Hi Anna, small toolrooms and engraving shops keep telling us they post blunt cutters away because the big grinders don't fit their rooms. I want a universal tool and cutter grinder for the bench, about 1,000 a year. It sharpens single-lip engraving cutters, end mills, drills and small lathe tools, high-speed steel and carbide, dry, on the rim of a cup wheel. Customers already own 5C collets (31.75 mm body). They buy cup wheels 100 mm across, up to 50 deep, with a 20 mm bore and a 10 mm back.

It runs off a 220 V, 50 Hz single-phase socket, with 24 to 32 m/s at the wheel's rim while someone leans on it with 30 N. Relief has to go to 40 degrees at any taper, and taper from straight to square. For corner radii the cutter shifts at least 15 mm sideways, read to 0.2 mm or better. Long and short tools need 130 mm of travel along the wheel's axis, and depth is set in steps of 0.02 mm or finer. Cutters with 2, 3, 4, 6 or 8 lips index positively; single-lip ones turn freely or through half a turn. The wheel itself moves at least 5 mm along its axis. Wheels get swapped without truing again and dressed in place, and it needs a light that works with the wheel stopped.

The body with its motor stands on a 450 x 350 mm top; dials, levers and the tool head may overhang. Keep it under 50 kg so two people can lift it. We machine, grind and assemble in house, and have plating, plastics, forging, sheet metal, springs, foundries and heat treatment nearby.

## Design

**What the cutter and the wheel ask for**

The wheel pushes the cutter along the wheel's axis with up to 30 N. That is also the direction in which depth is measured, so the head's give must stay below the 0.02 mm step. Taking the drag at the rim as 0.4 of the push (to be tested), it is 12 N. At 27 m/s that is 325 W, or about 340 W with 5% belt loss. A 370 W motor has 8% over that, too little to rely on with an assumed drag.

A four-pole motor would be slower still than a two-pole one, so I start from 2,800 rpm. Directly driven, a 100 mm wheel reaches only 14.7 m/s, so the drive must step up.

**Getting the cutter across the rim**

| Choice | Taken | Alternative | Why it loses |
|---|---|---|---|
| Passing the rim | Head rocks about a round bar | Second flat slide across the wheel | More open ways in the grit; rocking needs only 4.2 degrees for 10 mm of rim |
| Bar support | Both ends, in console and post | Overhung from the console | 0.022 mm of give at the far end of 130 mm travel, more than one depth step |
| Wheel drive | Round belt, 74 to 40 mm pulleys | Wheel on the motor shaft | 14.7 m/s |
| Motor place | Inside, behind and below the spindle | Outside the end wall | 393 + 196 = 589 mm long, against 450 |
| Housing | Grey iron | Cast aluminium | The sliding bores would need bushes; 50 kg leaves room for iron |

The collet lies 136 mm above the bar, so 30 N gives 4.1 N m. On the 25 mm bar, with 258 mm between its bearings, the worst place is near the post. There the bar turns 0.00006 rad, which is 0.008 mm at the collet.

The bar slides 18 mm in its bearings. A dial with 1 mm a turn and 100 divisions sets depth to 0.01 mm. A spring holds the bar against its bronze feed sleeve. An arm pinned to the bar meets a stop screw, which ends the rocking stroke. The arm's pad is milled parallel to the bar, so feeding doesn't shift the stop.

**Five settings in one head**

From the bar upward:

- **Bracket:** slides on the bar and is locked by a split cotter.
- **Relief:** the tilt mount turns on a 26 mm spigot, 44 degrees one way and 26 the other. The push acts 118 mm above this axis and gives 3.5 N m; the weight of the leaning head adds an estimated 3.5 N m. With 5 N m on its M8 thread, or 83 N at the end of its 60 mm lever, the joint is drawn up with about 3,100 N; at a mean radius of 21.5 mm and friction of 0.15 that holds 10 N m.
- **Taper:** the swivel arm turns 90 degrees on a 16 mm pivot. Eccentric pins trim both stops.
- **Radius:** the cross slide moves 18 mm, read on a vernier to 0.1 mm.
- **Approach:** the workhead moves 12 mm by a fine screw.

For indexing, 24 is the smallest number that divides by 2, 3, 4, 6 and 8. The disc therefore has 24 holes of 4 mm on a 25 mm radius, with 2.5 mm of metal between them. A shallow groove on the same radius gives the half turn. With the pin drawn, the collet turns freely.

**A wheel that comes off trued**

The wheel stays on its own hub, which sits on a 1:5 taper. One M6 screw holds the hub, and an M8 screw jacks it off. A loose pin through quill and spindle locks them for the change.

The spindle runs in sealed 7003 and 7002 bearings. The wheel's push goes straight to the quill's shoulder, and a 90 N wave spring keeps the pair seated. The quill slides 6 mm in a 45 mm bore. A labyrinth under the pulley's skirt keeps grit out without rubbing.

The dresser swings a diamond at 55 mm radius about an axis 69.5 mm above the spindle, so its path crosses the rim.

**How the pieces are made at 1,000 a year**

| Pieces | Material | Process, and what it asks |
|---|---|---|
| Housing, belt cover with guard | Grey iron | Sand cast with cores; draft, 9 mm housing walls, lands to mill |
| Bracket, tilt mount, swivel arm, workhead, stop and dresser arms | Grey iron | Sand cast; mating faces and bores cut from one another |
| Cross slide | Cast iron bar | Milled all over, as both sides are ways |
| Spindle, collet sleeve, index disc | 42CrMo4 | Turned, heat treated, ground; undercuts at the shoulders |
| Quill, bar, swivel pivot | C45 | Turned, induction hardened, ground |
| Dials, knobs, nuts, small screws | Mostly free-cutting steel | Turned from bar or tube; mostly satin chrome or blackened |
| Feed sleeve, end sleeve, cross nut | Bronze CuSn12 | Turned; they run against steel |
| Gibs | C45 | Milled from flat bar |
| Flat and rolled scales | Aluminium 5052 | Laser engraved and cut, 1 mm |
| Motor plate, belt shield, bottom cover | Steel sheet | Laser cut; shield bent, rolled and welded |
| Lamp shell and bezel | ABS V0 | Injection moulded |

Bought: motor, bearings, belt, wheel, dressing stick, collet, clamp levers, gooseneck, bulb, lamp holder and glass, switches, oilers, wipers and screws. The lamp is fed ahead of the main switch, so it lights the setting-up with the wheel still.

**Building it from the inside out**

1. Screw the feet into the housing.
2. Build the quill with its spindle and bearings aside and slide it in. Add its guide, clamp and dial.
3. Pass the motor through the end wall and bolt it to the bulkhead. Fit pulley, belt, cover, shield, wheel and dresser.
4. Build the head aside. Glue on the tilt scale with the head set square.
5. Place feed sleeve, spring, stop arm and head, push the bar through them all, and pin the arm. Add dial, lever and stop knob.
6. Fit the lamp, wire up, test the earth, close the base.

**Checked against the brief**

The model that follows still lacks the changes asked for below. They hold up its release.

- **Rim speed 24 to 32 m/s:** met. 2,800 x 74/40 = 5,180 rpm, or 27.1 m/s. Belt slip of 5% leaves 25.8; unloaded, 3,000 rpm at most gives 29.1.
- **30 N on a single-phase supply:** to be tested, as the drag is assumed; above 0.43 of the push it takes a stronger motor.
- **Wheels 100 x 50 x 20:** met. The guard leaves 6 mm round the wheel.
- **5C collets:** met, with the standard cone, key and draw thread.
- **Kinds of cutter:** partly met. Round shanks go in the collet, lathe tools in square 5C collets. The helical edges along an end mill need a tooth rest and a sliding spindle, which aren't in the model yet; the buyer must say whether grinding the ends is enough.
- **Relief 40 degrees at any taper:** missed. The joint gives 44, but with a 50 mm deep wheel, which sets the head 18 mm nearer the post than the 32 mm one drawn, the head's tail meets the post at an estimated 30 to 36 below about 40 degrees of swivel. The tail must be shorter, and the post may have to stand further out, by amounts to be laid out over all tapers; a longer bar gives more.
- **Taper, straight to square:** met, 90 degrees.
- **Sideways 15 mm, read to 0.2:** met, 18 mm and 0.1.
- **Travel 130 mm:** met. Upright it is about 135 mm, to where the swivel lever's hub meets the console; a post 25 mm further in would leave only 110. With the head rocked out and tilted for relief it is 173 mm.
- **Depth steps 0.02 mm:** met on the dial, 0.01. The head's total give is to be tested, but first the bar needs a closer fit or a preload: if the push lifts it, its 0.04 mm of play over 309 mm of bearings adds 0.018 mm at the collet to the 0.008 mm of bending.
- **Indexing, half turn, free turning:** met.
- **Wheel moves 5 mm:** met, 6 mm.
- **Swap without truing:** to be tested for run-out.
- **Dressing in place:** met. The diamond dresses aluminium oxide and silicon carbide wheels, but can't dress diamond wheels. For these, a 6 mm aluminium oxide stick from the box takes its place in an M10x1 sleeve, slit so that the arm's set screw grips the stick through it. A thicker stick has no room, as the rim of a 50 mm deep wheel stands 4.5 mm from the arm.
- **Light with the wheel stopped:** met.
- **450 x 350 top:** met. The body with its motor is 425 x 278 mm, so the post can move out by another 25 mm at most.
- **Under 50 kg:** about 45 kg estimated without the parts still to be added, to be weighed with them.
- **1,000 a year:** not costed.

Trade-offs, of which I accept only the last two:

- The switch has no no-volt release. Left on, the machine restarts when the supply returns. It must become a switch with no-volt release, whose fit in the console is to be checked.
- The wheel's front is open for access, so the operator wears goggles. An adjustable steel guard, able to hold a burst wheel, must close the open side but for the place in use, and leave the dresser its swing; its room beside the head is to be laid out.
- Dry grinding throws harmful dust, with cobalt in it from carbide, and the model has no suction. A suction mouth must be added at the wheel.
- Changing the belt means taking off the wheel and cover.
- The collet sleeve's wall is down to 1.6 mm at the undercut over the cone and 1.2 mm under the index key, the price of a 40 mm journal.

design.py (build123d, millimetres) builds the pieces and their assembly, and ends with product, the parts list, where each made piece names the folder of its shop programs. Its other words: bodies: what moves as one, the first standing still; joins: how the copies of a body hold; joints: a tree, each at 0 in the pose drawn; stops: copies that meet at the end of a range; couples: gears, screws, belts and cables; springs: their two ends; order: each copy with the way it comes from, and how far; show: about six seconds of the product at work; beside: lies by the product; yearly: how many are made in a year; spec: the ratings, loads, sizes and flows of such a product; drives: what moves each axis; tools: tool points with their payload; harnesses: wires and cables with their ends, holds and runs, cut to length. Part 1 of 5:

FILE: design.py
"""Benchtop universal tool and cutter grinder with a 5C index head.

+x runs to the motor end and +y to the operator. x = 0 is the seam between housing and belt cover, y = 0 the wheel spindle.
Turned pieces are built about z; for those on the spindle, bar and collet axes, z is the place along that axis.
"""
from math import acos, asin, atan2, copysign, cos, degrees, hypot, radians, sin, tan

from build123d import *


# ---------------------------------------------------------------- shop standards
PITCH = {2: 0.4, 3: 0.5, 4: 0.7, 5: 0.8, 6: 1, 8: 1.25, 10: 1.5, 16: 1.5}
CLEAR = {2: 2.4, 3: 3.4, 4: 4.5, 5: 5.5, 6: 6.6, 8: 9}
COUNTERBORE, COUNTERSINK = {4: 7.5, 6: 11}, {3: 6.72}
RUN, CLOSE_RUN, PRESS, LIGHT_PRESS, BONDED, BEARING_FIT, END_PLAY = 0.04, 0.02, 0.03, 0.02, 0.02, 0.01, 0.05
LEAD_IN, CENTRE_D, SMALL_CENTRE_D, UNDERCUT_W, UNDERCUT_DEPTH, REAMED_OUT, REAMER_ROOM = 0.5, 3.5, 2, 1.5, 0.3, 0.3, 1
RELIEF_W, RELIEF_R = 2.5, 0.6
WASHER_T, SPRING_WASHER_T, TOOTHED_T = {6: 1.6, 8: 1.6, 10: 2}, 1.6, {4: 0.5, 12: 1}
DOG_D, DOG_L = {8: 5.5}, {8: 4}  # ISO 4028
DISC_SPRING_D, DISC_SPRING_BORE = 20, 10.2  # DIN 2093
OILER_D, OIL_WAY_D, OILER_SEAT_D = 6, 2.5, 10
DRAFT, CAST_DRAFT, CAST_R = tan(radians(1)), 1.5, 3
TICK_CUTTER, TICK_DEPTH, TICK_L, LINE_W, LINE_DEPTH = 1, 0.2, 4.5, 0.15, 0.3
SCALE_T, LAND_DEPTH, LAND_CUT_W = 1, 1.5, 6  # scales and their marks lie on lands that are milled through the cast skin
DEGREE_LINES = [(angle, 1.8 if angle % 5 else 2.6 if angle % 10 else 3.4) for angle in range(-178, 179)]

# ---------------------------------------------------------------- housing
WALL = 9
FOOT_D, BASE_Z, TRAY_Z, PLINTH_Z = 22, 18, 83, 92
END_X, TRAY_X, CONSOLE_X, POST_X, KINK_X = 176, -217, 62, -184, -79
REAR_Y, TRAY_REAR_Y, NOTCH_Y, FRONT_Y, NOTCH_R = -173, -121, 0, 105, 8
SPINDLE_Z, RIDGE_R = 245, 36
SHOULDER_R, SHOULDER_Z = 70, 134
CONSOLE_SLOPE, CHIN_SLOPE = 28.5, -45
COLLAR_R, COLLAR_X, CONE_X, FLARE_R = 48, 8, 23, 26
SEAM_R, SOLE_R, KNEE_R, CHIN_R, CONSOLE_EDGE, POST_EDGE, EDGE_BREAK = 4, 6, 16, 10, 4, 2, 0.5
BAR_D, BAR_Y, BAR_Z, BAR_LEAD_IN = 25, 74, 108, 1
BAR_BOSS_D, BAR_BOSS_ENDS = 50, (92, 148)
WIPER_D, WIPER_W, WIPER_X = 32, 4, (-190, 64)
BAR_OIL_ANGLE, CONSOLE_OIL_R, CONSOLE_OIL_SLOPE = 155, 23.5, 30
QUILL_BOSS_X, BULKHEAD_T, BULKHEAD_Z = 140, 12, 68
WELL_L, WELL_W, WELL_R, WELL_Z = 40, 92, 13, 76
QUILL_GUIDE_X, QUILL_CLAMP_X, LOCK_PIN_X, LOCK_SEAT_DEPTH, LOCK_LEAD_IN = 55, 79.5, 120, 4, 0.8
BAR_CLAMP_X, SLEEVE_GUIDE_X, STOP_X, STOP_Z, DRAIN_Z, DRAIN_D = 85, 156, 120, 58, 24, 5
RIB_T, RIB_L, RIB_DEPTH, STOP_BOSS_D = 7, 70, 36, 26
CLIP_LUGS, LUG_D, LUG_H, FOOT_BOSS_Z = [(43, -16, 64), (63, -16, 82)], 18, 8, 40  # the lugs are thinner than the wall that feeds them
FEET, FOOT_BOSS_D = [(158, -150), (-200.5, -108), (160, 84), (-200.5, 84)], 32
BOTTOM_T, BOTTOM_Z = 1.5, 20.5
VENT_X, VENT_L, VENT_W, VENT_EDGE, VENT_PITCH, VENT_COUNT = 60, 44, 5, 0.3, (10, 52), (9, 2)
BOTTOM_SCREWS = [(-135, -135), (60, -157), (160, -60), (90, 88), (-20, -16), (-165, -16)]
SWITCH_X, SWITCH_DOWN, SWITCH_PLATE, SWITCH_HOLES, SWITCH_D, SWITCH_DEPTH = 120, 72, 64, 48, 44, 42
SWITCH_FACE_H, SWITCH_KNOB_D, SWITCH_KNOB_H, SWITCH_POINTER = 7, 36, 20, (-21, 28)
SWITCH_FACE_T, SWITCH_SHAFT_D, SWITCH_SQUARE, SWITCH_SHAFT_TOP, SWITCH_BARB = 1.2, 8, 5, 22, 0.4
LAMP_FOOT = (-142.5, -98)
GLAND_Y, GLAND_Z = -14, 82
PAD_Z, PAD_AT, PAD_SIZE = 68, (-82, -69), (84, 108)
STRIP_AT, STRIP_WAYS, STRIP_PITCH, STRIP_HOLES, STRIP_W = (-92, -74), 5, 10, 30, 20
FUSE_AT, FUSE_L, EARTH_AT, CAPACITOR_AT, CAPACITOR_L = (-86, -22), 30, [(-48, -66), (-48, -82)], (-46, -114), 48
LAMP_CORD_D, LAMP_CLIP_AT = 5, (-119, -102)
CORD_D, CLIP_Y, CLIP_REACH, CLIP_HEIGHT = 7, (-18, -38), 10, 5
PLUG_D, PLUG_L, PLUG_AT, PLUG_TURN, PLUG_TILT = 37, 56, (304, 156), 28, 25  # tied into the cord's hank

# ---------------------------------------------------------------- belt cover, guard and dresser
COVER_X, COVER_WALL, COVER_EDGE, COVER_GAP, CHIN_BEVEL = -55, 6, 9, 0.6, (4, 12)
GUARD_R, GUARD_WALL, GUARD_BACK, GUARD_X, GUARD_LIP, GUARD_JAW = 64, 8, -12, -86, 12, -4
COVER_SCREWS, COVER_SCREW_SEAT = [(-112, 172), (-153, 122)], -43
GUARD_SCREWS, GUARD_SCREW_SEAT = [(39, SPINDLE_Z), (0, SPINDLE_Z + 39)], -12.5
DRESSER_Z, DRESSER_BOSS_X, DRESSER_SET_X = 314.5, -16.5, -78
DRESSER_PILOT_D, DRESSER_PILOT_L, DRESSER_THREAD_L = 8, 13, 12
DISC_SPRING_T, DISC_SPRING_H = 0.5, 0.75  # 1.15 high when free, it presses with 240 N
DRESSER_REACH, DRESSER_HUB_D, DRESSER_TIP_D, DRESSER_PIVOT_D, DRESSER_EYE_D, DRESSER_EYE_R = 55, 29, 25, 10, 14, 29
DRESSER_HUB_X, DRESSER_ARM_X, DRESSER_SEAT_X, DRESSER_SEAT_D, DRESSER_HEAD_H = -88, (-112.5, -94.5), -109, 21, 5
ROD_D, ROD_X, CAP_X = 10, (-142, -78), -76
STICK_D, STICK_L, STICK_AT, STICK_SLEEVE_L, STICK_SLIT_W, STICK_SLEEVE_AT = 6, 60, (70, 22), 40, 1, (70, 10)

# ---------------------------------------------------------------- drive
MOTOR_Y, MOTOR_Z, MOTOR_RPM, MOTOR_TORQUE = -92, 122, 2800, 1.26
COWL_D, COWL_X, COWL_FACE_D, COWL_EDGE, COWL_FLUTE_DEPTH, COWL_FLUTE_HALF = 138, (140, 198, 208), 104, 7, 7.5, (6, 21)
COWL_FLUTE_X = 173  # the flutes end within the end wall, so that no finger passes beside the cowl
MOTOR_SPIGOT, MOTOR_CIRCLE, MOTOR_SHAFT_D, MOTOR_SHAFT_L, MOTOR_KEY = 70, 85, 14, 30, 5  # IEC 71 B14
MOTOR_SEAT_D, MOTOR_TAP_L, MOTOR_DROP = 108, 15, 5  # let down in its slots, the motor takes up the belt
MOTOR_FLANGE_D, MOTOR_SPIGOT_L, MOTOR_PLATE_T, MOTOR_HUB_D, MOTOR_WAY_W = 105, 2.5, 3, 32, 40
BELT_X, BELT_D, MOTOR_PULLEY_D, SPINDLE_PULLEY_D = -26.5, 5, 74, 40
BELT_RATIO = MOTOR_PULLEY_D / SPINDLE_PULLEY_D
BELT_FLANK, BELT_RIM, BELT_FLOOR = 18, 1.5, 4  # rim and floor of the vee, from the pitch circle
KEY_X, KEYWAY_DEPTH, MOTOR_PULLEY_X, SPINDLE_PULLEY_X = -5, 2.3, (-32.5, -20.5, 7), (-33, -19, -14.5)
SHIELD_R, SHIELD_W, SHIELD_LEG = 24.5, 16, 48
SHIELD_T, SHIELD_TAB, SHIELD_HOLES, BELT_WAY_R = 1, (4, 32, 15.5), (10, 26), 28

# ---------------------------------------------------------------- spindle
QUILL_D, QUILL_BORE, QUILL_X, QUILL_STROKE, QUILL_THREAD, QUILL_TAIL_THREAD, QUILL_THREAD_L = 45, 25, (-10, 139), 6, 38, 40, 8
LOCK_PIN_D, LOCK_PIN_L, LOCK_SLOT_W, LOCK_HEAD_D, LOCK_HEAD_L, LOCK_PIN_AT = 4.8, 45, 5, 16, 8, (70, -20)
SPANNER_D, SPANNER_R, CAP_ROOM_D, NUT_ROOM_D, LOCKNUT_T = 3, 18.5, 31, 28, 5
BEARING_BORE, BEARING_D, BEARING_W, BEARING_X = 17, 35, 10, -2  # 7003
REAR_BEARING_BORE, REAR_BEARING_D, REAR_BEARING_W, REAR_BEARING_X = 15, 32, 9, 130  # 7002
PRELOAD_GAP, WAVE_T, WAVE_W, WAVE_H, WAVES = 2, 0.4, 3.4, 2.2, 3  # 3.8 high when free, the spring presses with 90 N
NOSE_X, NOSE_D, NOSE_TAPER, NOSE_TAP_L, PULLEY_SEAT_D, SPINDLE_TAIL_X = (-50, -34), 15, 1 / 5, 14, 18, 150
SEAL_D, SEAL_NOSE_D, SEAL_GAP, SEAL_GROOVES, SEAL_GROOVE_W, CAP_FACE_X = 24, 30, 0.25, (-12.5, -8.5), 2, -14
HUB_X, HUB_FLANGE_D = (-64, -34.5), 42
HUB_SCREW_X, HUB_JACK_D = -59, 8
WHEEL_D, WHEEL_DEPTH, WHEEL_BORE, WHEEL_WEB, WHEEL_X = 100, 32, 20, 10, -40  # wheel bore 20
WHEEL_WASHER_T, WHEEL_NUT_T, WHEEL_SPANNER_D, HUB_THREAD_X, HUB_FLOOR_X = 4, 8, 4, -52, -51.5
QUILL_SCREW_D, QUILL_SHAFT_D, QUILL_SPIGOT_D, QUILL_SPIGOT_X, QUILL_RING_HOLES = 8, 10, 20, 173, 29
QUILL_NUT_X, QUILL_COLLAR_X, QUILL_KNOB_FLOOR_X, THRUST_PLATE_T = (152, 165), 169, 208.5, 1
QUILL_NUT_NOSE_D, QUILL_NUT_NOSE_L, SPINDLE_TAIL_GAP = 16, 3, 2  # the gap is left with the quill drawn right back
QUILL_DIAL_D, QUILL_KNOB_D, QUILL_DIAL_X = 39, 43, (186, 198, 212)
DOG_SLOT_W, DOG_SLOT_DEPTH, DOG_SLOT_R = 5.6, 3.5, 0.5

# ---------------------------------------------------------------- bar and its feed
BAR_X, BAR_FEED, TAIL_D = (-215, 217), 18, 14
SLEEVE_X, FEED_THREAD = (140, 172, 204), 24
FEED_DIAL_D, FEED_KNOB_D, FEED_DIAL_X = 56, 54, (192, 209, 231)
FEED_JOURNAL_D, FEED_JOURNAL_X, FEED_HUB_D, FEED_RING_HOLES, FEED_GROOVE_X, FEED_FLOOR_X = 32, 182, 37, 45, 187, 228
FEED_SET_X, FEED_SET_ANGLE = 214, 15
STOP_ARM_X, STOP_HUB_R, STOP_LEG, HEEL_REACH = (104, 116, 134), 20, 12, 30
STOP_PAD_L, STOP_PAD_FACE, SPRING_POCKET_D, SPRING_POCKET_DEPTH, SLEEVE_GAP = 20, 7, 33.5, 3, 0.3
ARM_PIN_D, ARM_PIN_L, ARM_PIN_ANGLE = 6, 36, 140  # upright under the switch's hole when the head is rocked right out
BAR_SPRING_D, BAR_SPRING_WIRE, BAR_SPRING_COILS, BAR_SPRING_FREE = 33, 2.5, 5, 60

HEAD_X, ROCK, TILT, SWIVEL, DRESSER_PARK = -88, -7.5, -4.5, -12, 23
ROCK_RANGE, TILT_RANGE, SWIVEL_RANGE = (-45, -3.5), (-44, 26), (-90, 0)
CROSS_TRAVEL, LONG_RANGE, PIN_STROKE = 18, (-8, 4), 5

# bracket, measured from the bar's axis
BRACKET_R, BRACKET_HALF, BRACKET_BOTTOM, BRACKET_EDGE, BRACKET_CHAMFER, TILT_Z, BRACKET_CLAMP = 30, 22, -35, 8, 5, 18, (10, -18)
COTTER_D, COTTER_DEPTH, COTTER_NUT, COTTER_SLEEVE = 18, 39, (-16, -4, 8), (4, 23, 8.4)  # each half: from, to, hole
TILT_OIL_D, TILT_OIL_R = 4, 16.5
TILT_SPIGOT_D, TILT_SPIGOT_L, TILT_BOLT_HOLE, TILT_PIN_R, TILT_PIN_D, TILT_SLOT_W, TILT_SLOT_DEPTH = 26, 6, 8.2, 22, 5, 5.2, 5
# tilt mount, measured from the tilt axis over the bar
DISC_Y, TILT_BOSS_Y, TILT_BOSS_D, TILT_BOLT_L, SPOT_FACE_D, PIVOT_X, PIVOT_Y, PIVOT_D = -31.5, -51, 19, 96, 20, 15, -41, 16
TILT_COLLAR_D, TILT_COLLAR_L = 16, 12
TILT_THREAD_L, TILT_KEY, TILT_KEY_L, TILT_KEY_Y, TILT_KEY_SEAT, TILT_KEYWAY_DEPTH = 14, 2, 8, 26.5, 1.2, 1
PIVOT_SPRING_T, PIVOT_SPRING_H = 0.8, 1.05  # 1.35 high when free, it presses with 590 N
PIVOT_OIL_ANGLE, PIVOT_OIL_R, PIVOT_OIL_Z = -35, 16.5, 16
COLUMN_R, COLUMN_Z, PIVOT_TAIL_Z, FLANGE_R, FLANGE_Z = (13.5, 16.5), -31, -43.5, 33.5, (26, 36)
PIVOT_PITCH, PIVOT_NUT_T = 0.75, 4  # KM0
SWIVEL_CLAMP_ANGLE, SWIVEL_CLAMP_Z, SWIVEL_CLAMP_R, SWIVEL_BOSS_D = 17, 16, 25, 15
CLAMP_THREAD_L, CLAMP_NECK_D, CLAMP_NECK_L, CLAMP_STUD_L = 14, 11, 15, 12
STOP_PIN_ANGLES, STOP_PIN_R, STOP_PIN_THROW, STOP_TIP_D, STOP_TIP_L, DRIVER_SLOT = (220, 345), 25.3, 0.8, 5, 2.8, 1.5
READING_ANGLES, READING_SPAN, READING_W = (274, 295), 31, 9
TILT_SCALE_SPAN, TILT_SCALE_W, TILT_SCALE_GAP, TILT_LAND_SPAN, TILT_LAND_W, TILT_SEAT_W = 96, 7.5, 0.2, 102, 8, 12
TILT_LINES = [line for line in DEGREE_LINES if abs(line[0]) <= 45]
# swivel arm and slides, measured from the swivel axis at the height of the tilt axis
DRUM_R, DRUM_BORE, DRUM_TOP, DRUM_RECESS, DRUM_SCREW_ANGLE, DRUM_SCREW_Z = 32, 30, 46.5, 3, 100, 42.7
SWIVEL_SCALE_SPAN, SWIVEL_SCALE_W = 359, 4.2
DRUM_RECESS_R, STOP_PLATE_T, DRUM_PAD_D, DRUM_PAD_L = (19, 30), 2.5, 3.1, 3
DOME_R, DOME_TOP, DOME_EDGE, NECK_TAPER, ARM_STEP_Z = 31, 64.5, 16, 9, 68
HEAD_HALF, HEAD_FRONT, BEVEL_X, BEVEL_ANGLE, BEVEL_R = 28, -29.5, -36, 30, 6
ARM_REAR, ARM_TOP, ARM_BELLY, BELLY_END, KEEL_END, KEEL_HALF = -79, 78.5, 58, (-40, 49.5), (-66, 53.5), 20
SLIDE_REAR, SLIDE_TOP, SLIDE_REBATE = -88, 95, 2
BODY_REAR, BODY_SHOULDER, BODY_TOP, BODY_CROWN, BODY_EDGES, BODY_BROW, COLLET_Z = -102.5, 127, 150, 10, (20, 8), (8, 8.5), 118
FELT_X, FELT_D, FELT_BORE, FELT_W = -35.5, 45, 39, 3
POINTER_W, POINTER_SEAT_L, POINTER_REACH, POINTER_TIP_W, POINTER_HOLES = 20, 8, 5.5, 3, 13
DOVE_HALF, DOVE_DEPTH, DOVE_LEAN = 13, 8, tan(radians(30))
GIB_T, GIB_L, GIB_PITCH, GIB_SEAT, LONG_GIB_X = 4, 53, 15.5, 13.4, -56
CROSS_X, CROSS_Z, CROSS_TAIL, PEG_D = -52, 77.5, 38.5, 10
CROSS_HOLE, PEG_SLOT_W, PEG_SLOT_DEPTH, LONG_SLOT_W, LONG_SLOT_Y, PIVOT_SEAT_L, KNOCK_OUT_D = 6.1, 10.2, 13.5, 5, 7, 22, 9
FINE_Y, FINE_Z, FINE_X, FINE_KNOB_D, FINE_GROOVE_DEPTH, LONG_STOP_X = -22, 85.5, -97, 14, 3, -75
VERNIER_L, VERNIER_H, VERNIER_T, VERNIER_HOLES = 30, 8, 1, 20
CROSS_LINES = [(x, 4 if x in (-5, 0, 5) else 2) for x in range(-14, 15)]
VERNIER_LINES = [(0.9 * k, 2 if k % 5 else 4) for k in range(-5, 6)]
INDEX_R, INDEX_PLACES, INDEX_PIN_D, INDEX_FLAT, INDEX_FLAT_W, INDEX_HANDLE_X, INDEX_SPRING_X = 25, 24, 7, 2.5, 5, -69.5, (-60, -42)
GATE_X, GATE_W, GATE_DEPTH, HANDLE_ROOM_D, HANDLE_ROOM_Y = (-73.5, -71.5, -66.5), 4.2, 9, 9, -12
INDEX_TIP_D, INDEX_TAIL_D, INDEX_GROOVE_DEPTH, INDEX_KEY, INDEX_KEY_L, INDEX_KEYWAY_DEPTH, DOWEL_D = 4, 5, 1.8, 3, 16, 1.7, 3
INDEX_SPRING_D, INDEX_SPRING_WIRE, INDEX_SPRING_COILS, INDEX_SPRING_FREE = 6.6, 0.6, 12, 28
OILER_X, OILER_ANGLE, OILER_R = -62, 38, 27.5
COLLET_D, COLLET_HEAD, COLLET_L, COLLET_THREAD, COLLET_ANGLE, COLLET_BORE = 31.75, 37.3, 83.3, 31.45, 10, 6  # 5C
COLLET_PITCH, COLLET_MOUTH, COLLET_DOME, COLLET_KEY_X = 1.27, -26.5, 3, -76
SPINDLE_SLEEVE_D, DRAW_TUBE_D, DRAW_TUBE_BORE, DRAW_TUBE_X, DRAW_THREAD_L, HANDWHEEL_BORE = 40, 34.5, 28, -92, 20, 35
DRAW_COLLAR_D, DRAW_COLLAR_T, HANDWHEEL_PIN_R = 37, 2, 22
INDEX_D, HANDWHEEL_D, INDEX_KEY_X = 60, 52, -111
DISC_X, INDEX_DRUM_X, SLEEVE_NUT_X, RING_NUT_X, SLEEVE_END_X, HANDWHEEL_X = -107, -123, -130, -140.5, -142, (-159, -146.5)
SLEEVE_NUT_D, INDEX_SET_X = 48, -117.5
HOOK_SLOT_W, HOOK_SLOT_DEPTH = 5, 2  # as DIN 981, for hook spanners DIN 1810 A
LEVER_REACH, LEVER_RISE, LEVER_NECK, LEVER_HUB, PAD_L = 60, 15, 10, 15, 6
BAR_LEVER_ANGLE, BRACKET_LEVER_ANGLE, TILT_LEVER_ANGLE, SWIVEL_LEVER_ANGLE = 143, 33, 144, 155  # clamped; the swivel's clears the bar at every tilt

# ---------------------------------------------------------------- lamp, measured from the back of its shell
LAMP_BACK, LAMP_AIM, LAMP_UP = (-185, -46, 411), (0.42, 0.73, -0.54), (0.2, 0.45, 0.87)
LAMP_RIM_R, LAMP_RIM_Z, LAMP_RIM_W, LAMP_L, LAMP_WALL, LAMP_THREAD = 34.6, 82, 3, 110, 2.2, 68
LAMP_PAD_R, LAMP_PAD_W, LAMP_PAD_Z, LAMP_NECK_Z, LAMP_LIP_Z = 29, 28, 10, 43, 94
LAMP_FLUTES, LAMP_FLUTE_PITCH, LAMP_FLUTE_R, LAMP_EDGE, LAMP_ROOT_R = 9, 30, 7, 2.8, 0.5
LAMP_ROWS = [(0, 22.5, 0.1), (22, 24, 0.6), (43, 27, 1.8), (62, 30.5, 3), (LAMP_RIM_Z, 34.4, 4)]  # z, radius, depth of the flutes
HOLDER_SEAT_Z, HOLDER_Z, HOLDER_HOLES, BULB_Z, ROCKER_HOLE, ROCKER_DEPTH = 11.5, 30, 30, 43.5, (13, 19.2), 13
LAMP_BEZEL_D, LAMP_WINDOW_D, ROCKER_FRAME = 72, 46, (15, 21)
LAMP_LIP_T, LAMP_THREAD_L, GLASS_D, GLASS_T = 1, 9.5, 65, 2
NECK_D, NECK_ROOT_D, NECK_RIB, NECK_COLLAR_D, NECK_COLLAR_L = 23, 20, 2.9, 27, 2.5
NECK_BORE, NECK_THREAD, NECK_FLATS, NECK_KNUCKLE = 9, 12, 11, 12
NECK_PATH = [(-149, -98, 143), (-168, -96, 203), (-182, -84, 264), (-181.5, -60, 322)]

# ---------------------------------------------------------------- places that follow from the sizes
X, Y, Z = Vector(1, 0, 0), Vector(0, 1, 0), Vector(0, 0, 1)
TO_X, TO_MX, TO_Y, TO_MY, DOWN = Rot(0, 90, 0), Rot(0, -90, 0), Rot(-90, 0, 0), Rot(90, 0, 0), Rot(180, 0, 0)
STANDING = (Align.CENTER, Align.CENTER, Align.MIN)
RIDGE_Z, DECK_Z, INNER_END_X, POST_R = SPINDLE_Z + RIDGE_R, TRAY_Z - WALL, END_X - WALL, FRONT_Y - BAR_Y
MOTOR_HOLE_D, SWITCH_HOLE_D, NECK_HOLE_D = COWL_D + 2, SWITCH_D + 2, NECK_THREAD + 0.5
MOTOR_SLOT, QUILL_STEP_X = (MOTOR_Y, MOTOR_Z - MOTOR_DROP / 2), QUILL_X[1] - QUILL_THREAD_L
MOTOR_FACE_X, QUILL_SCREW_TIP_X = WALL + MOTOR_PLATE_T, SPINDLE_TAIL_X + QUILL_STROKE / 2 + SPINDLE_TAIL_GAP
BAR_DRAFT = round(BAR_Y * DRAFT, 1)  # by so much the drafted faces of post and console lie back at the bar
SPINDLE = Pos(0, 0, SPINDLE_Z) * Plane.YZ.location
ALONG_SPINDLE = Plane.XY.offset(SPINDLE_Z)
MOTOR = Pos(0, MOTOR_Y, MOTOR_Z) * Plane.YZ.location
FEED = Pos(0, BAR_Y, BAR_Z) * Plane.YZ.location
BELT_LINE = degrees(atan2(SPINDLE_Z - MOTOR_Z, -MOTOR_Y))
BELT_WRAP = degrees(acos((MOTOR_PULLEY_D - SPINDLE_PULLEY_D) / 2 / hypot(SPINDLE_Z - MOTOR_Z, MOTOR_Y)))
SHIELD = SPINDLE * Pos(0, 0, GUARD_BACK - COVER_WALL) * Rot(0, 0, BELT_LINE - BELT_WRAP)
SHIELD_SCREWS = [Pos(SHIELD_R + SHIELD_TAB[2] - 6, -along) for along in SHIELD_HOLES]
DRESSER_AXIS = Pos(0, 0, DRESSER_Z) * Plane.YZ.location
DRESSER = DRESSER_AXIS * Rot(0, 0, 180 - DRESSER_PARK)
SWITCH = Pos(SWITCH_X, 0, SPINDLE_Z) * Rot(CONSOLE_SLOPE - 90, 0, 0) * Pos(0, SWITCH_DOWN, RIDGE_R)
BAR = FEED * Rot(0, 0, ROCK)
ARM_PIN = Rot(0, 0, ARM_PIN_ANGLE) * Pos(0, 0, sum(STOP_ARM_X[:2]) / 2) * TO_X
BAR_OILERS = [FEED * Rot(0, 0, BAR_OIL_ANGLE) * Pos(r, 0, x) * Rot(0, lean, 0)
              for r, x, lean in ((POST_R - 0.5, (TRAY_X + POST_X) / 2, 90), (CONSOLE_OIL_R, WIPER_X[1] + 1, 180 - CONSOLE_OIL_SLOPE))]
BRACKET = Pos(HEAD_X, BAR_Y, BAR_Z) * Rot(ROCK, 0, 0)
MOUNT = BRACKET * Pos(0, 0, TILT_Z) * Rot(0, TILT, 0)
PIVOT = MOUNT * Pos(PIVOT_X, PIVOT_Y, 0)
PIVOT_OILER = Pos(PIVOT_X, PIVOT_Y, PIVOT_OIL_Z) * Rot(0, 0, PIVOT_OIL_ANGLE) * Pos(PIVOT_OIL_R, 0, 0) * TO_X
ARM = PIVOT * Rot(0, 0, SWIVEL)
COLLET = ARM * Pos(0, 0, COLLET_Z) * Plane.YZ.location
LAMP = Plane(LAMP_BACK, x_dir=Vector(LAMP_UP).cross(Vector(LAMP_AIM)), z_dir=LAMP_AIM).location
NECK_SEAT, NECK_FOOT = Pos(0, -LAMP_PAD_R, LAMP_NECK_Z) * Rot(91, 0, 0), Vector(*LAMP_FOOT, TRAY_Z)
NECK_TOP = Plane(Pos(-NECK_FOOT) * LAMP * NECK_SEAT)
NECK_LINE = Edge.make_spline([Vector(), *(Vector(p) - NECK_FOOT for p in NECK_PATH), NECK_TOP.origin], tangents=[Z, -NECK_TOP.z_dir])
NECK_RIBS = round(NECK_LINE.length / NECK_RIB)
KNUCKLE = NECK_LINE @ (NECK_KNUCKLE / NECK_RIBS)
CROSS_FLOOR, LONG_FLOOR = ARM_TOP - DOVE_DEPTH, SLIDE_TOP - DOVE_DEPTH
CROSS_GIB_Z, LONG_GIB_Z = CROSS_FLOOR + DOVE_DEPTH / 2, LONG_FLOOR + DOVE_DEPTH / 2
FLANGE_MID, DRUM_FOOT, READING_ANGLE = sum(FLANGE_Z) / 2, FLANGE_Z[1] + 0.2, sum(READING_ANGLES) / 2
TILT_LAND_R, READING_R, POINTER_Z = BRACKET_R - LAND_DEPTH, FLANGE_R - LAND_DEPTH, BODY_TOP - LAND_DEPTH
TILT_LAND_ENDS = [180 + side * TILT_LAND_SPAN / 2 for side in (-1, 1)]
READING_LAND_ENDS = [READING_ANGLE + side * (READING_SPAN + 1) / 2 for side in (-1, 1)]
POINTER = Pos(BODY_REAR, 0, POINTER_Z)
POINTER_SCREWS = [Pos(POINTER_SEAT_L / 2, side * POINTER_HOLES / 2) for side in (-1, 1)]
STOP_TIP_HALF = degrees(asin(STOP_TIP_D / 2 / (STOP_PIN_R - STOP_PIN_THROW)))
STOP_PLATE_SPAN = STOP_PIN_ANGLES[1] - STOP_PIN_ANGLES[0] + SWIVEL_RANGE[0] - 2 * STOP_TIP_HALF
STOP_PLATE_ANGLE = STOP_PIN_ANGLES[1] - STOP_TIP_HALF - STOP_PLATE_SPAN / 2
STOP_TIP_Y = BAR_Y + (STOP_PAD_FACE + 5 + (BAR_Z - STOP_Z) * sin(radians(ROCK_RANGE[1]))) / cos(radians(ROCK_RANGE[1])) - 5
TILT_SLOT_ENDS = (90 - TILT_RANGE[1] + 0.25, 90 - TILT_RANGE[0] - 0.25)
LONG_SLOT_X, LONG_SLOT_L = LONG_STOP_X - sum(LONG_RANGE) / 2, LONG_RANGE[1] - LONG_RANGE[0] + 4 - LONG_SLOT_W
PEG_SLOT_L, SLEEVE_STEP_X = CROSS_TRAVEL + PEG_D - PEG_SLOT_W, DRAW_TUBE_X + 3
BULKHEAD_CLIPS = [(WALL / 2, y, BULKHEAD_Z) for y in CLIP_Y]
CLIP_SEATS, LUGS = BULKHEAD_CLIPS + CLIP_LUGS, [(x, y, BOTTOM_Z) for x, y in BOTTOM_SCREWS] + CLIP_LUGS
VENTS = [Pos(VENT_X, MOTOR_Y) * place for place in GridLocations(*VENT_PITCH, *VENT_COUNT)]
NOSE_HALF = HEAD_HALF - (HEAD_FRONT - BEVEL_X) * tan(radians(BEVEL_ANGLE))
COLLET_CONE = (COLLET_HEAD - COLLET_D) / 2 / tan(radians(COLLET_ANGLE))
COLLET_TAIL = COLLET_MOUTH + COLLET_DOME - COLLET_L


# ================================================================ features
def polar(radius, angle, about=(0, 0)):
    return (about[0] + radius * cos(radians(angle)), about[1] + radius * sin(radians(angle)))


def nearest(shapes, *points):
    """Of these corners or edges, the one at each point."""
    return [shapes.sort_by_distance(point)[0] for point in points]


def turned(*profile, mode=Mode.ADD):
    """Revolves the outline (radius, z) about z."""
    with BuildSketch(Plane.XZ) as section:
        Polygon(*profile, align=None)
    revolve(section.sketch, Axis.Z, mode=mode)


def ring(outside, bore, z0, z1, edge=0.4):
    """A ring or plug with its outer edges broken."""
    r = outside / 2
    turned((bore / 2, z0), (r - edge, z0), (r, z0 + edge), (r, z1 - edge), (r - edge, z1), (bore / 2, z1))


def bore(d, mouth, end, lead=LEAD_IN):
    """A hole along z, with a lead-in at its mouth."""
    turned((0, mouth), (d / 2 + lead, mouth), (d / 2, mouth + copysign(lead, end - mouth)), (d / 2, end), (0, end), mode=Mode.SUBTRACT)


def bore_through(d, z0, z1, lead=LEAD_IN):
    r = d / 2
    turned((0, z0), (r + lead, z0), (r, z0 + lead), (r, z1 - lead), (r + lead, z1), (0, z1), mode=Mode.SUBTRACT)


def bush(outside, inside, z0, z1, edge=0.4, lead=LEAD_IN):
    ring(outside, 0, z0, z1, edge)
    bore_through(inside, z0, z1, lead)


def groove(d, depth, z0, z1, flank=0):
    """Round a shaft of diameter d; its side at z1 may slope outward by flank."""
    r = d / 2
    turned((r - depth, z0), (r, z0), (r, z1 + flank), (r - depth, z1), mode=Mode.SUBTRACT)


def undercut(d, shoulder, way):
    """Room for the grinding wheel's corner, or for the edge of what seats on the shoulder."""
    groove(d, UNDERCUT_DEPTH, shoulder, shoulder + way * UNDERCUT_W)


def seat_relief(d, shoulder, way):
    """DIN 509 E, at the shoulder of a ground bore that lies that way from it."""
    corner = (d / 2 + UNDERCUT_DEPTH, shoulder)
    with BuildSketch(Plane.XZ) as section:
        Polygon((0, shoulder), corner, (corner[0], shoulder + way * UNDERCUT_W), (d / 2, shoulder + way * RELIEF_W), (0, shoulder + way * RELIEF_W), align=None)
        fillet(nearest(section.vertices(), corner), RELIEF_R)
    revolve(section.sketch, Axis.Z, mode=Mode.SUBTRACT)


def relief(d, pitch, shoulder, way):
    """The run-out of an outside thread that lies that way from its shoulder."""
    groove(d, 0.75 * pitch, shoulder, shoulder + way * max(1, 1.5 * pitch), way * 0.75 * pitch)


def centre_hole(z, way, d=CENTRE_D):
    turned((0, z), (d / 2, z), (0, z + way * d / 2 / tan(radians(30))), mode=Mode.SUBTRACT)


def boss(d, at, along, length, mode=Mode.ADD):
    with Locations(Plane(at, z_dir=along)):
        Cylinder(d / 2, length, align=STANDING, mode=mode)


def drill(d, at, along, depth):
    boss(d, at, along, depth, Mode.SUBTRACT)


def lead_in(d, at, along, lead=LEAD_IN):
    with Locations(Plane(at, z_dir=along)):
        Cone(d / 2 + lead, d / 2, lead, align=STANDING, mode=Mode.SUBTRACT)


def tap(d, at, along, depth):
    """A blind thread, and its core hole three pitches deeper."""
    drill(d, at, along, depth)
    drill(round(d - PITCH[d], 1), at, along, depth + 3 * PITCH[d])


def ream(d, at, along, depth):
    """A blind reamed hole, and the drilled one under it."""
    drill(d, at, along, depth)
    drill(round(d - REAMED_OUT, 1), at, along, depth + REAMER_ROOM)


def block(xs, ys, zs, mode=Mode.ADD):
    with Locations((min(xs), min(ys), min(zs))):
        Box(*(abs(b - a) for a, b in (xs, ys, zs)), align=Align.MIN, mode=mode)


def prism(plane, outline, length, mode=Mode.ADD):
    with BuildSketch(plane) as section:
        Polygon(*outline, align=None)
    extrude(section.sketch, length, dir=plane.z_dir, mode=mode)


def parted_prism(outline, half, mode=Mode.ADD):
    """The outline (x, z) lies on the parting at y = 0, and is drafted to both sides."""
    with BuildSketch(Plane.XZ) as section:
        Polygon(*outline, align=None)
    extrude(section.sketch, half, both=True, taper=1, mode=mode)


def slot(width, travel, at, along, into, depth, mode=Mode.SUBTRACT):
    """A round-ended slot, or lug, whose end centres are travel apart."""
    with BuildSketch(Plane(at, x_dir=along, z_dir=into)) as section:
        SlotCenterToCenter(travel, width)
    extrude(section.sketch, depth, mode=mode)


def arc_slot(width, radius, ends, plane, depth):
    """Round the plane's origin between two angles, and sunk under the plane."""
    with BuildSketch(plane) as section:
        with BuildLine(mode=Mode.PRIVATE):
            arc = CenterArc((0, 0), radius, ends[0], ends[1] - ends[0])
        SlotArc(arc, width)
    extrude(section.sketch, depth, dir=-plane.z_dir, mode=Mode.SUBTRACT)


def ticks(d, z, way, count, step=None, first=90, long_every=5):
    """Graduations engraved along a rim of diameter d, from its edge at z."""
    radius = (d + TICK_CUTTER) / 2 - TICK_DEPTH
    with Locations(*[(*polar(radius, first + k * (step or 360 / count)), z - way * 1.5 * bool(k % long_every)) for k in range(count)]):
        Cylinder(TICK_CUTTER / 2, 2 * TICK_L, mode=Mode.SUBTRACT)


def scale_lines(radius, z, lines):
    """Laser-engraved on a rolled strip from its edge at z; each line is an angle and a length."""
    for length in sorted({length for _, length in lines}):
        with Locations(*[Rot(0, 0, angle) * Pos(radius, 0, z) for angle, each in lines if each == length]):
            Box(2 * LINE_DEPTH, LINE_W, 2 * length, mode=Mode.SUBTRACT)


def hexagon(across, z, height, mode=Mode.ADD):
    with BuildSketch(Plane.XY.offset(z)) as section:
        RegularPolygon(across / 2, 6, major_radius=False)
    extrude(section.sketch, height, mode=mode)


def sector(r0, r1, z0, z1, span):
    """Part of a ring, centred on +x."""
    with BuildSketch(Plane.XZ.rotated((0, 0, -span / 2))) as section:
        Polygon((r0, z0), (r1, z0), (r1, z1), (r0, z1), align=None)
    revolve(section.sketch, Axis.Z, span)


def dovetail(centre, floor, female):
    """Outline of a 60 degree way. The groove has room for the gib on its negative side."""
    low, half, gib = (0, DOVE_HALF, GIB_T) if female else (0.3, DOVE_HALF - RUN / 2, 0)
    return [(centre + side * (half - z * DOVE_LEAN) - gib * (side < 0), floor + z)
            for side, z in ((-1, low), (1, low), (1, DOVE_DEPTH), (-1, DOVE_DEPTH))]


# ================================================================ housing and covers
def slope_foot(radius, slope, y):
    """Where the face that leaves a circle round the spindle at that slope meets the upright at y."""
    return (y, SPINDLE_Z + (radius - y * cos(radians(slope))) / sin(radians(slope)))


def hump(x, inset, bottom, front, slope, foot_r=0):
    """The housing's section at x: rear wall, shoulder, back slope, ridge, front slope, front wall."""
    ridge, shoulder = (0, SPINDLE_Z), (REAR_Y + SHOULDER_R, SHOULDER_Z)
    rise, run = SPINDLE_Z - SHOULDER_Z, -shoulder[0]
    back = degrees(atan2(rise, run) + acos((SHOULDER_R - RIDGE_R) / hypot(rise, run)))
    small, large = RIDGE_R - inset, SHOULDER_R - inset
    foot = slope_foot(small, slope, front - inset)
    with BuildSketch(Plane.YZ.offset(x)) as section:
        with BuildLine():
            Polyline(polar(large, 180, shoulder), (REAR_Y + inset, bottom), (front - inset, bottom), foot, polar(small, slope, ridge))
            CenterArc(ridge, small, slope, back - slope)
            Line(polar(small, back, ridge), polar(large, back, shoulder))
            CenterArc(shoulder, large, back, 180 - back)
        make_face()
        if foot_r:
            fillet(nearest(section.vertices(), foot), foot_r)
    return section.sketch


def collar(x, radius):
    """The round flange at the seam, with a chin that runs down into the notch wall."""
    centre = (0, SPINDLE_Z)
    with BuildSketch(Plane.YZ.offset(x)) as section:
        with BuildLine():
            CenterArc(centre, radius, CHIN_SLOPE, 180 - 2 * CHIN_SLOPE)
            Polyline(polar(radius, 180 - CHIN_SLOPE, centre), slope_foot(radius, CHIN_SLOPE, NOTCH_Y - 2), polar(radius, CHIN_SLOPE, centre))
        make_face()
    return section.sketch


def inner_plan(inset):
    """The opening in the housing's underside."""
    end, console, tray = END_X - inset, CONSOLE_X + 2 + inset, TRAY_X + 1 + inset
    return [(end, REAR_Y + inset), (end, FRONT_Y - inset), (console, FRONT_Y - inset), (console, NOTCH_Y - inset),
            (tray, NOTCH_Y - inset), (tray, TRAY_REAR_Y + 0.7 * inset), (KINK_X + 0.2 * inset, REAR_Y + inset)]


def collar_flare():
    """The hollow blend from the collar into the ridge, carried on down the chin."""
    root = RIDGE_R - 0.3
    with BuildPart() as flare:
        with BuildSketch(ALONG_SPINDLE.rotated((CHIN_SLOPE, 0, 0))) as section:
            with BuildLine():
                Polyline((CONE_X, root), (CONE_X, 0), (COLLAR_X, 0), (COLLAR_X, COLLAR_R))
                RadiusArc((CONE_X, root), (COLLAR_X, COLLAR_R), FLARE_R)
            make_face()
        extrude(section.sketch, -COLLAR_R - CAST_R)
        revolve(section.sketch, Axis(SPINDLE), 180 - CHIN_SLOPE)
    return flare.part


def housing_outside(stock=0):
    """With stock, the end face, seam face, tray and underside stand out by so much."""
    end, base, tray = END_X + stock, BASE_Z - stock, TRAY_Z + stock
    lean = (FRONT_Y - NOTCH_Y) * DRAFT
    with BuildSketch(Plane.XY.offset(base)) as plan:
        Polygon((end, REAR_Y), (end, NOTCH_Y), (POST_X, NOTCH_Y), (POST_X - lean, FRONT_Y), (TRAY_X + FRONT_Y * DRAFT, FRONT_Y),
                (TRAY_X, 0), (TRAY_X - TRAY_REAR_Y * DRAFT, TRAY_REAR_Y), (KINK_X, REAR_Y), align=None)
        fillet(nearest(plan.vertices(), (POST_X, NOTCH_Y)), NOTCH_R)
    with BuildPart() as post:
        with BuildSketch(Plane.YZ.offset(TRAY_X)):
            with Locations((BAR_Y, BAR_Z)):
                Circle(POST_R)
                Rectangle(2 * POST_R, BAR_Z - base, align=(Align.CENTER, Align.MAX))
        extrude(amount=POST_X - TRAY_X)
        extrude(plan.sketch, RIDGE_Z, dir=Z, mode=Mode.INTERSECT)
        fillet([edge for edge in post.edges().filter_by(Axis.X, reverse=True) if edge.center().Z > base + 1], POST_EDGE)
        with BuildPart():  # the tray, and the plinth that is milled with it
            extrude(plan.sketch, PLINTH_Z - base, dir=Z)
            split(bisect_by=Plane.XZ.offset(-BAR_Y))
            block((TRAY_X, end), (REAR_Y, BAR_Y - POST_R), (tray, PLINTH_Z), Mode.SUBTRACT)
        fillet(nearest(post.edges(), ((TRAY_X + POST_X) / 2, BAR_Y - POST_R, tray)), CAST_R)
    with BuildPart() as outside:
        extrude(hump(0, 0, base, FRONT_Y, CONSOLE_SLOPE, KNEE_R), end, dir=X)
        split(bisect_by=Plane((CONSOLE_X, NOTCH_Y, 0), z_dir=(1, -DRAFT, 0)))
        fillet(nearest(outside.edges(), (CONSOLE_X, FRONT_Y, STOP_Z)), CONSOLE_EDGE)
        extrude(hump(-stock, 0, base, NOTCH_Y, CHIN_SLOPE, CHIN_R), end + stock, dir=X)
        fillet(nearest(outside.edges(), (CONSOLE_X, NOTCH_Y, BAR_Z)), NOTCH_R)
        extrude(collar(-stock, COLLAR_R), COLLAR_X + stock, dir=X)
        add([collar_flare(), post.part])
    return outside.part


def blend(edges, radius=CAST_R - 1):
    """Foundry radii on the room's edges, but for those in its open underside."""
    fillet([edge for edge in edges if edge.center().Z > 1], radius)


def housing_room():
    """The cored room, less the bulkhead, the bosses and lugs, the pads for the well and the electrics, and the rib that backs the post."""
    with BuildPart() as room:
        for x0, x1, front, slope in ((BULKHEAD_T, BAR_BOSS_ENDS[0], NOTCH_Y, CHIN_SLOPE), (inner_plan(WALL)[2][0], INNER_END_X, FRONT_Y, CONSOLE_SLOPE)):
            with BuildPart() as bay:
                extrude(hump(x0, WALL, 0, front, slope), x1 - x0, dir=X)
                drill(2 * RIDGE_R - 4, (0, 0, SPINDLE_Z), X, QUILL_BOSS_X)
                blend(bay.edges().filter_by(Plane.YZ) + bay.edges(Select.NEW).filter_by(Axis.X), CAST_R)
        with BuildPart() as base:
            prism(Plane.XY, inner_plan(WALL), DECK_Z)
            blend(base.edges(), CAST_R)
        with BuildSketch(Plane.XY.offset(BULKHEAD_Z)) as sill:
            with Locations((0, REAR_Y)):
                Rectangle(BULKHEAD_T, NOTCH_Y - REAR_Y, align=Align.MIN)
            with Locations((0, MOTOR_Y)):
                Rectangle(WELL_L + WALL, WELL_W + 2 * WALL, align=(Align.MAX, Align.CENTER))
            fillet([v for v in sill.vertices() if REAR_Y + 1 < v.Y < NOTCH_Y - 1], 2 * CAST_R)
        extrude(amount=TRAY_Z - BULKHEAD_Z, mode=Mode.SUBTRACT)
        blend(room.edges(Select.NEW))
        with BuildPart(mode=Mode.SUBTRACT):
            for x0, x1 in ((CONSOLE_X, BAR_BOSS_ENDS[0]), (BAR_BOSS_ENDS[1], END_X)):
                slot(BAR_BOSS_D, POST_R, (x0, BAR_Y + POST_R / 2, BAR_Z), Y, X, x1 - x0, Mode.ADD)
            boss(STOP_BOSS_D, (STOP_X, FRONT_Y, STOP_Z), -Y, 2 * WALL)
            for x, y in FEET[:3]:
                slot(FOOT_BOSS_D, 2 * WALL, (x, y + copysign(WALL, y), 0), Y, Z, FOOT_BOSS_Z, Mode.ADD)
            for seat in LUGS:
                boss(LUG_D, seat, Z, LUG_H)
            with Locations((*PAD_AT, PAD_Z)):
                Box(*PAD_SIZE, TRAY_Z - PAD_Z, align=STANDING)
            prism(Plane.YZ.offset(POST_X), [(0, TRAY_Z), (-RIB_L, TRAY_Z), (-RIB_L, DECK_Z - RIB_T), (0, DECK_Z - RIB_DEPTH)], -RIB_T)
        blend(room.edges(Select.NEW))
    return room.part

# thread, depth, blind, way in, places
HOUSING_THREADS = [
    (8, RIDGE_R, False, -Z, [(QUILL_GUIDE_X, 0, RIDGE_Z)]),  # quill guide
    (6, RIDGE_R, False, -Z, [(QUILL_CLAMP_X, 0, RIDGE_Z), (LOCK_PIN_X, 0, RIDGE_Z)]),  # quill clamp, spindle lock
    (4, WALL, False, -X, [(END_X, side * QUILL_RING_HOLES / 2, SPINDLE_Z) for side in (-1, 1)]),  # quill marking ring
    (4, WALL, True, -X, [(END_X, *polar(FEED_RING_HOLES / 2, angle, (BAR_Y, BAR_Z))) for angle in (90, 210, 330)]),  # feed marking ring
    (8, POST_R, False, -Y, [(BAR_CLAMP_X, FRONT_Y, BAR_Z), (SLEEVE_GUIDE_X, FRONT_Y, BAR_Z)]),  # bar clamp, sleeve guide
    (10, 2 * WALL, False, -Y, [(STOP_X, FRONT_Y, STOP_Z)]),  # stop knob
    (6, BULKHEAD_T + CAST_R, False, X, [(0, y, z) for y, z in COVER_SCREWS]),  # belt cover
    (6, WALL, True, X, [(0, y, z) for y, z in GUARD_SCREWS]),  # guard
    (4, WALL + 1, False, -Plane(SWITCH).z_dir, [(SWITCH * place).position for place in GridLocations(SWITCH_HOLES, SWITCH_HOLES, 2, 2)]),  # switch
    (16, WALL, False, -X, [(END_X, GLAND_Y, GLAND_Z)]),  # gland
    (3, 8, True, Z, [(*FUSE_AT, PAD_Z), *[(STRIP_AT[0] + side * STRIP_HOLES / 2, STRIP_AT[1], PAD_Z) for side in (-1, 1)]]),  # fuse, terminals
    (4, 9, True, Z, [(x, y, PAD_Z) for x, y in (*EARTH_AT, CAPACITOR_AT, LAMP_CLIP_AT)]),  # earth, capacitor, lamp clip
    (4, 8, True, Z, BULKHEAD_CLIPS),  # cable clips under the bulkhead
    (4, LUG_H, False, Z, LUGS),  # bottom cover, and the other cable clips
    (8, 14, True, Z, [(x, y, BASE_Z) for x, y in FEET]),  # feet
]


def make_housing():
    """Parted at y = 0. One core is held through the underside, the motor's hole and the quill bore; another lies behind the post."""
    with BuildPart() as housing:
        add(housing_outside())
        # blend at the foot of the seam
        with BuildSketch(Plane.XZ.offset(-NOTCH_Y)):
            with Locations((-SEAM_R, TRAY_Z + SEAM_R)):
                Rectangle(SEAM_R, SEAM_R, align=(Align.MIN, Align.MAX))
                Circle(SEAM_R, mode=Mode.SUBTRACT)
        extrude(amount=NOTCH_Y - REAR_Y)
        # the edges of the milled faces are broken: end, underside, and the tray, from which the chamfer runs on up the seam
        end, underside, tray = nearest(housing.faces(), (END_X, 0, BAR_Z), (0, MOTOR_Y, BASE_Z), NECK_FOOT)
        roots = nearest(tray.edges(), (-SEAM_R, MOTOR_Y, TRAY_Z), ((TRAY_X + POST_X) / 2, BAR_Y - POST_R, TRAY_Z))
        chamfer(end.edges() + underside.edges() + tray.edges() - ShapeList(roots), EDGE_BREAK)
        add(housing_room(), mode=Mode.SUBTRACT)
        # quill bore, seats of the lock hole's plug and of the feed set, and the bar's bores in line
        drill(QUILL_D, (0, 0, SPINDLE_Z), X, INNER_END_X - 1)
        drill(COUNTERBORE[6], (LOCK_PIN_X, 0, RIDGE_Z), -Z, LOCK_SEAT_DEPTH)
        lead_in(COUNTERBORE[6], (LOCK_PIN_X, 0, RIDGE_Z), -Z, LOCK_LEAD_IN)
        drill(QUILL_SPIGOT_D, (END_X, 0, SPINDLE_Z), -X, WALL)
        drill(BAR_D, (TRAY_X, BAR_Y, BAR_Z), X, END_X - TRAY_X)
        lead_in(BAR_D, (TRAY_X, BAR_Y, BAR_Z), X, BAR_LEAD_IN + BAR_DRAFT)
        # wipers and oilers of the bar's bearings
        drill(WIPER_D, (WIPER_X[0], BAR_Y, BAR_Z), X, WIPER_X[1] + WIPER_W - WIPER_X[0])
        for x, along in ((POST_X, -X), (CONSOLE_X, X)):
            lead_in(WIPER_D, (x, BAR_Y, BAR_Z), along, LEAD_IN + BAR_DRAFT)
        for oiler in BAR_OILERS:
            with Locations(oiler):
                CounterBoreHole(OIL_WAY_D / 2, OILER_D / 2, OILER_D, POST_R)
        post, console = map(Plane, BAR_OILERS)
        lead_in(OILER_D, post.offset(LEAD_IN).origin, -post.z_dir)
        drill(OILER_SEAT_D, console.origin, console.z_dir, OILER_D)  # spot face, square to the console's slanted oiler
        # faced seat of the motor plate in the bulkhead, slotted downward for the pulley's hub and the IEC 71 B14 screws; the pulley's well
        slot(MOTOR_HOLE_D, MOTOR_DROP, (END_X, *MOTOR_SLOT), Z, -X, WALL)
        slot(MOTOR_SEAT_D, MOTOR_DROP, (WALL, *MOTOR_SLOT), Z, X, WALL)
        slot(MOTOR_WAY_W, MOTOR_DROP, (0, *MOTOR_SLOT), Z, X, WALL)
        for angle in range(45, 360, 90):
            slot(CLEAR[6], MOTOR_DROP, (0, *polar(MOTOR_CIRCLE / 2, angle, MOTOR_SLOT)), Z, X, WALL)
        with BuildSketch(Plane.XY.offset(WELL_Z)):
            with Locations((-WELL_L / 2, MOTOR_Y)):
                RectangleRounded(WELL_L, WELL_W, WELL_R)
        extrude(amount=PLINTH_Z - WELL_Z, mode=Mode.SUBTRACT)
        drill(SWITCH_HOLE_D, SWITCH.position, -Plane(SWITCH).z_dir, WALL + 1)
        drill(NECK_HOLE_D, NECK_FOOT, -Z, WALL)
        drill(DRAIN_D, (STOP_X, FRONT_Y, DRAIN_Z), -Y, WALL)
        lead_in(DRAIN_D, (STOP_X, FRONT_Y, DRAIN_Z), -Y)
        for d, depth, blind, along, places in HOUSING_THREADS:
            for place in places:
                (tap if blind else drill)(d, place, along, depth)
    return housing.part


def make_bottom_cover():
    with BuildPart() as cover:
        with BuildSketch() as blank:
            Polygon(*inner_plan(WALL + 1.5), align=None)
            fillet(blank.vertices(), 5)
            with Locations(*FEET[:3]):
                RectangleRounded(FOOT_BOSS_D + 8, FOOT_BOSS_D + 8, 6, mode=Mode.SUBTRACT)
            with Locations(*BOTTOM_SCREWS):
                Circle(CLEAR[4] / 2, mode=Mode.SUBTRACT)
            with Locations(*VENTS):  # outlets for the motor's air
                SlotOverall(VENT_L, VENT_W, rotation=90, mode=Mode.SUBTRACT)
        extrude(amount=BOTTOM_T)
        # their edges are broken on the underside, where the fingers lie when the machine is lifted
        vents = cover.faces().sort_by(Axis.Z)[0].inner_wires().sort_by(SortBy.LENGTH)[-len(VENTS):]
        chamfer(vents.edges(), VENT_EDGE)
    return cover.part


def belt_cover_outside(stock=0):
    """With stock, the seam face, the sole and the dresser's boss stand out by so much."""
    sole, plate, (deep, wide) = TRAY_Z + COVER_GAP, GUARD_BACK - COVER_WALL, CHIN_BEVEL
    taper = (plate - GUARD_X) * DRAFT
    lip = GUARD_LIP + taper / 2
    with BuildPart() as guard:
        with BuildSketch(ALONG_SPINDLE) as section:
            Polygon((0, 0), (0, COLLAR_R), (GUARD_BACK, COLLAR_R), (GUARD_BACK, GUARD_R), (GUARD_X, GUARD_R - taper), (GUARD_X, 0), align=None)
            fillet(section.vertices().sort_by_distance((GUARD_BACK, GUARD_R))[0], COVER_WALL)
            fillet(section.vertices().sort_by_distance((GUARD_BACK, COLLAR_R))[0], CAST_R - 1)
        revolve(axis=Axis(SPINDLE))
        with BuildPart() as dresser_boss:
            with BuildSketch(Plane.YZ.offset(DRESSER_BOSS_X)):
                with Locations((0, DRESSER_Z)):
                    Circle(lip)
                    Rectangle(2 * lip, 20, align=(Align.CENTER, Align.MAX))
            extrude(amount=GUARD_X - DRESSER_BOSS_X, taper=1)
            fillet(nearest(dresser_boss.edges(), (DRESSER_BOSS_X, 0, DRESSER_Z + lip)), CAST_R)
        fillet(guard.edges(Select.NEW).sort_by(SortBy.LENGTH)[-2:], CAST_R - 1)
        # open toward the operator
        for x in (0, GUARD_X):
            with BuildSketch(Plane.YZ.offset(x)):
                with Locations(((x - DRESSER_BOSS_X) * DRAFT, SPINDLE_Z - x * DRAFT)):
                    Polygon((GUARD_JAW, 0), (GUARD_JAW, -2 * GUARD_R), (2 * GUARD_R, 0), (lip, 2 * GUARD_R), (lip, 0), align=None)
        loft(ruled=True, mode=Mode.SUBTRACT)
    with BuildPart() as cover:
        extrude(hump(stock, -stock * DRAFT, BASE_Z, NOTCH_Y, CHIN_SLOPE), stock - COVER_X, dir=-X)
        draft(cover.faces().filter_by(Plane.YZ, reverse=True), Plane.YZ.offset(stock), -1)
        fillet(cover.faces().sort_by(Axis.X)[0].edges(), COVER_EDGE)
        with BuildSketch(Plane.XZ) as side:
            Polygon((stock, sole - 1.3 * stock), (stock, DRESSER_Z), (GUARD_X, DRESSER_Z), (GUARD_X, sole - 0.6 * stock), align=None)
            if not stock:
                fillet(side.vertices().sort_by_distance((0, sole))[0], SOLE_R)
        extrude(amount=-2 * REAR_Y, both=True, mode=Mode.INTERSECT)
        with BuildPart():  # the collar; its chin is bevelled to pass the swivel arm at full relief
            extrude(collar(stock, COLLAR_R), stock - plate, dir=-X)
            split(bisect_by=Plane((plate, *polar(COLLAR_R - deep, CHIN_SLOPE, (0, SPINDLE_Z))), z_dir=(deep, *polar(-wide, CHIN_SLOPE))))
        add(guard.part)
        if stock:
            with Locations(Plane((GUARD_X, 0, DRESSER_Z), z_dir=-X)):
                Cone(lip - taper - 0.2, lip - taper - 0.5, stock, align=STANDING)
    return cover.part
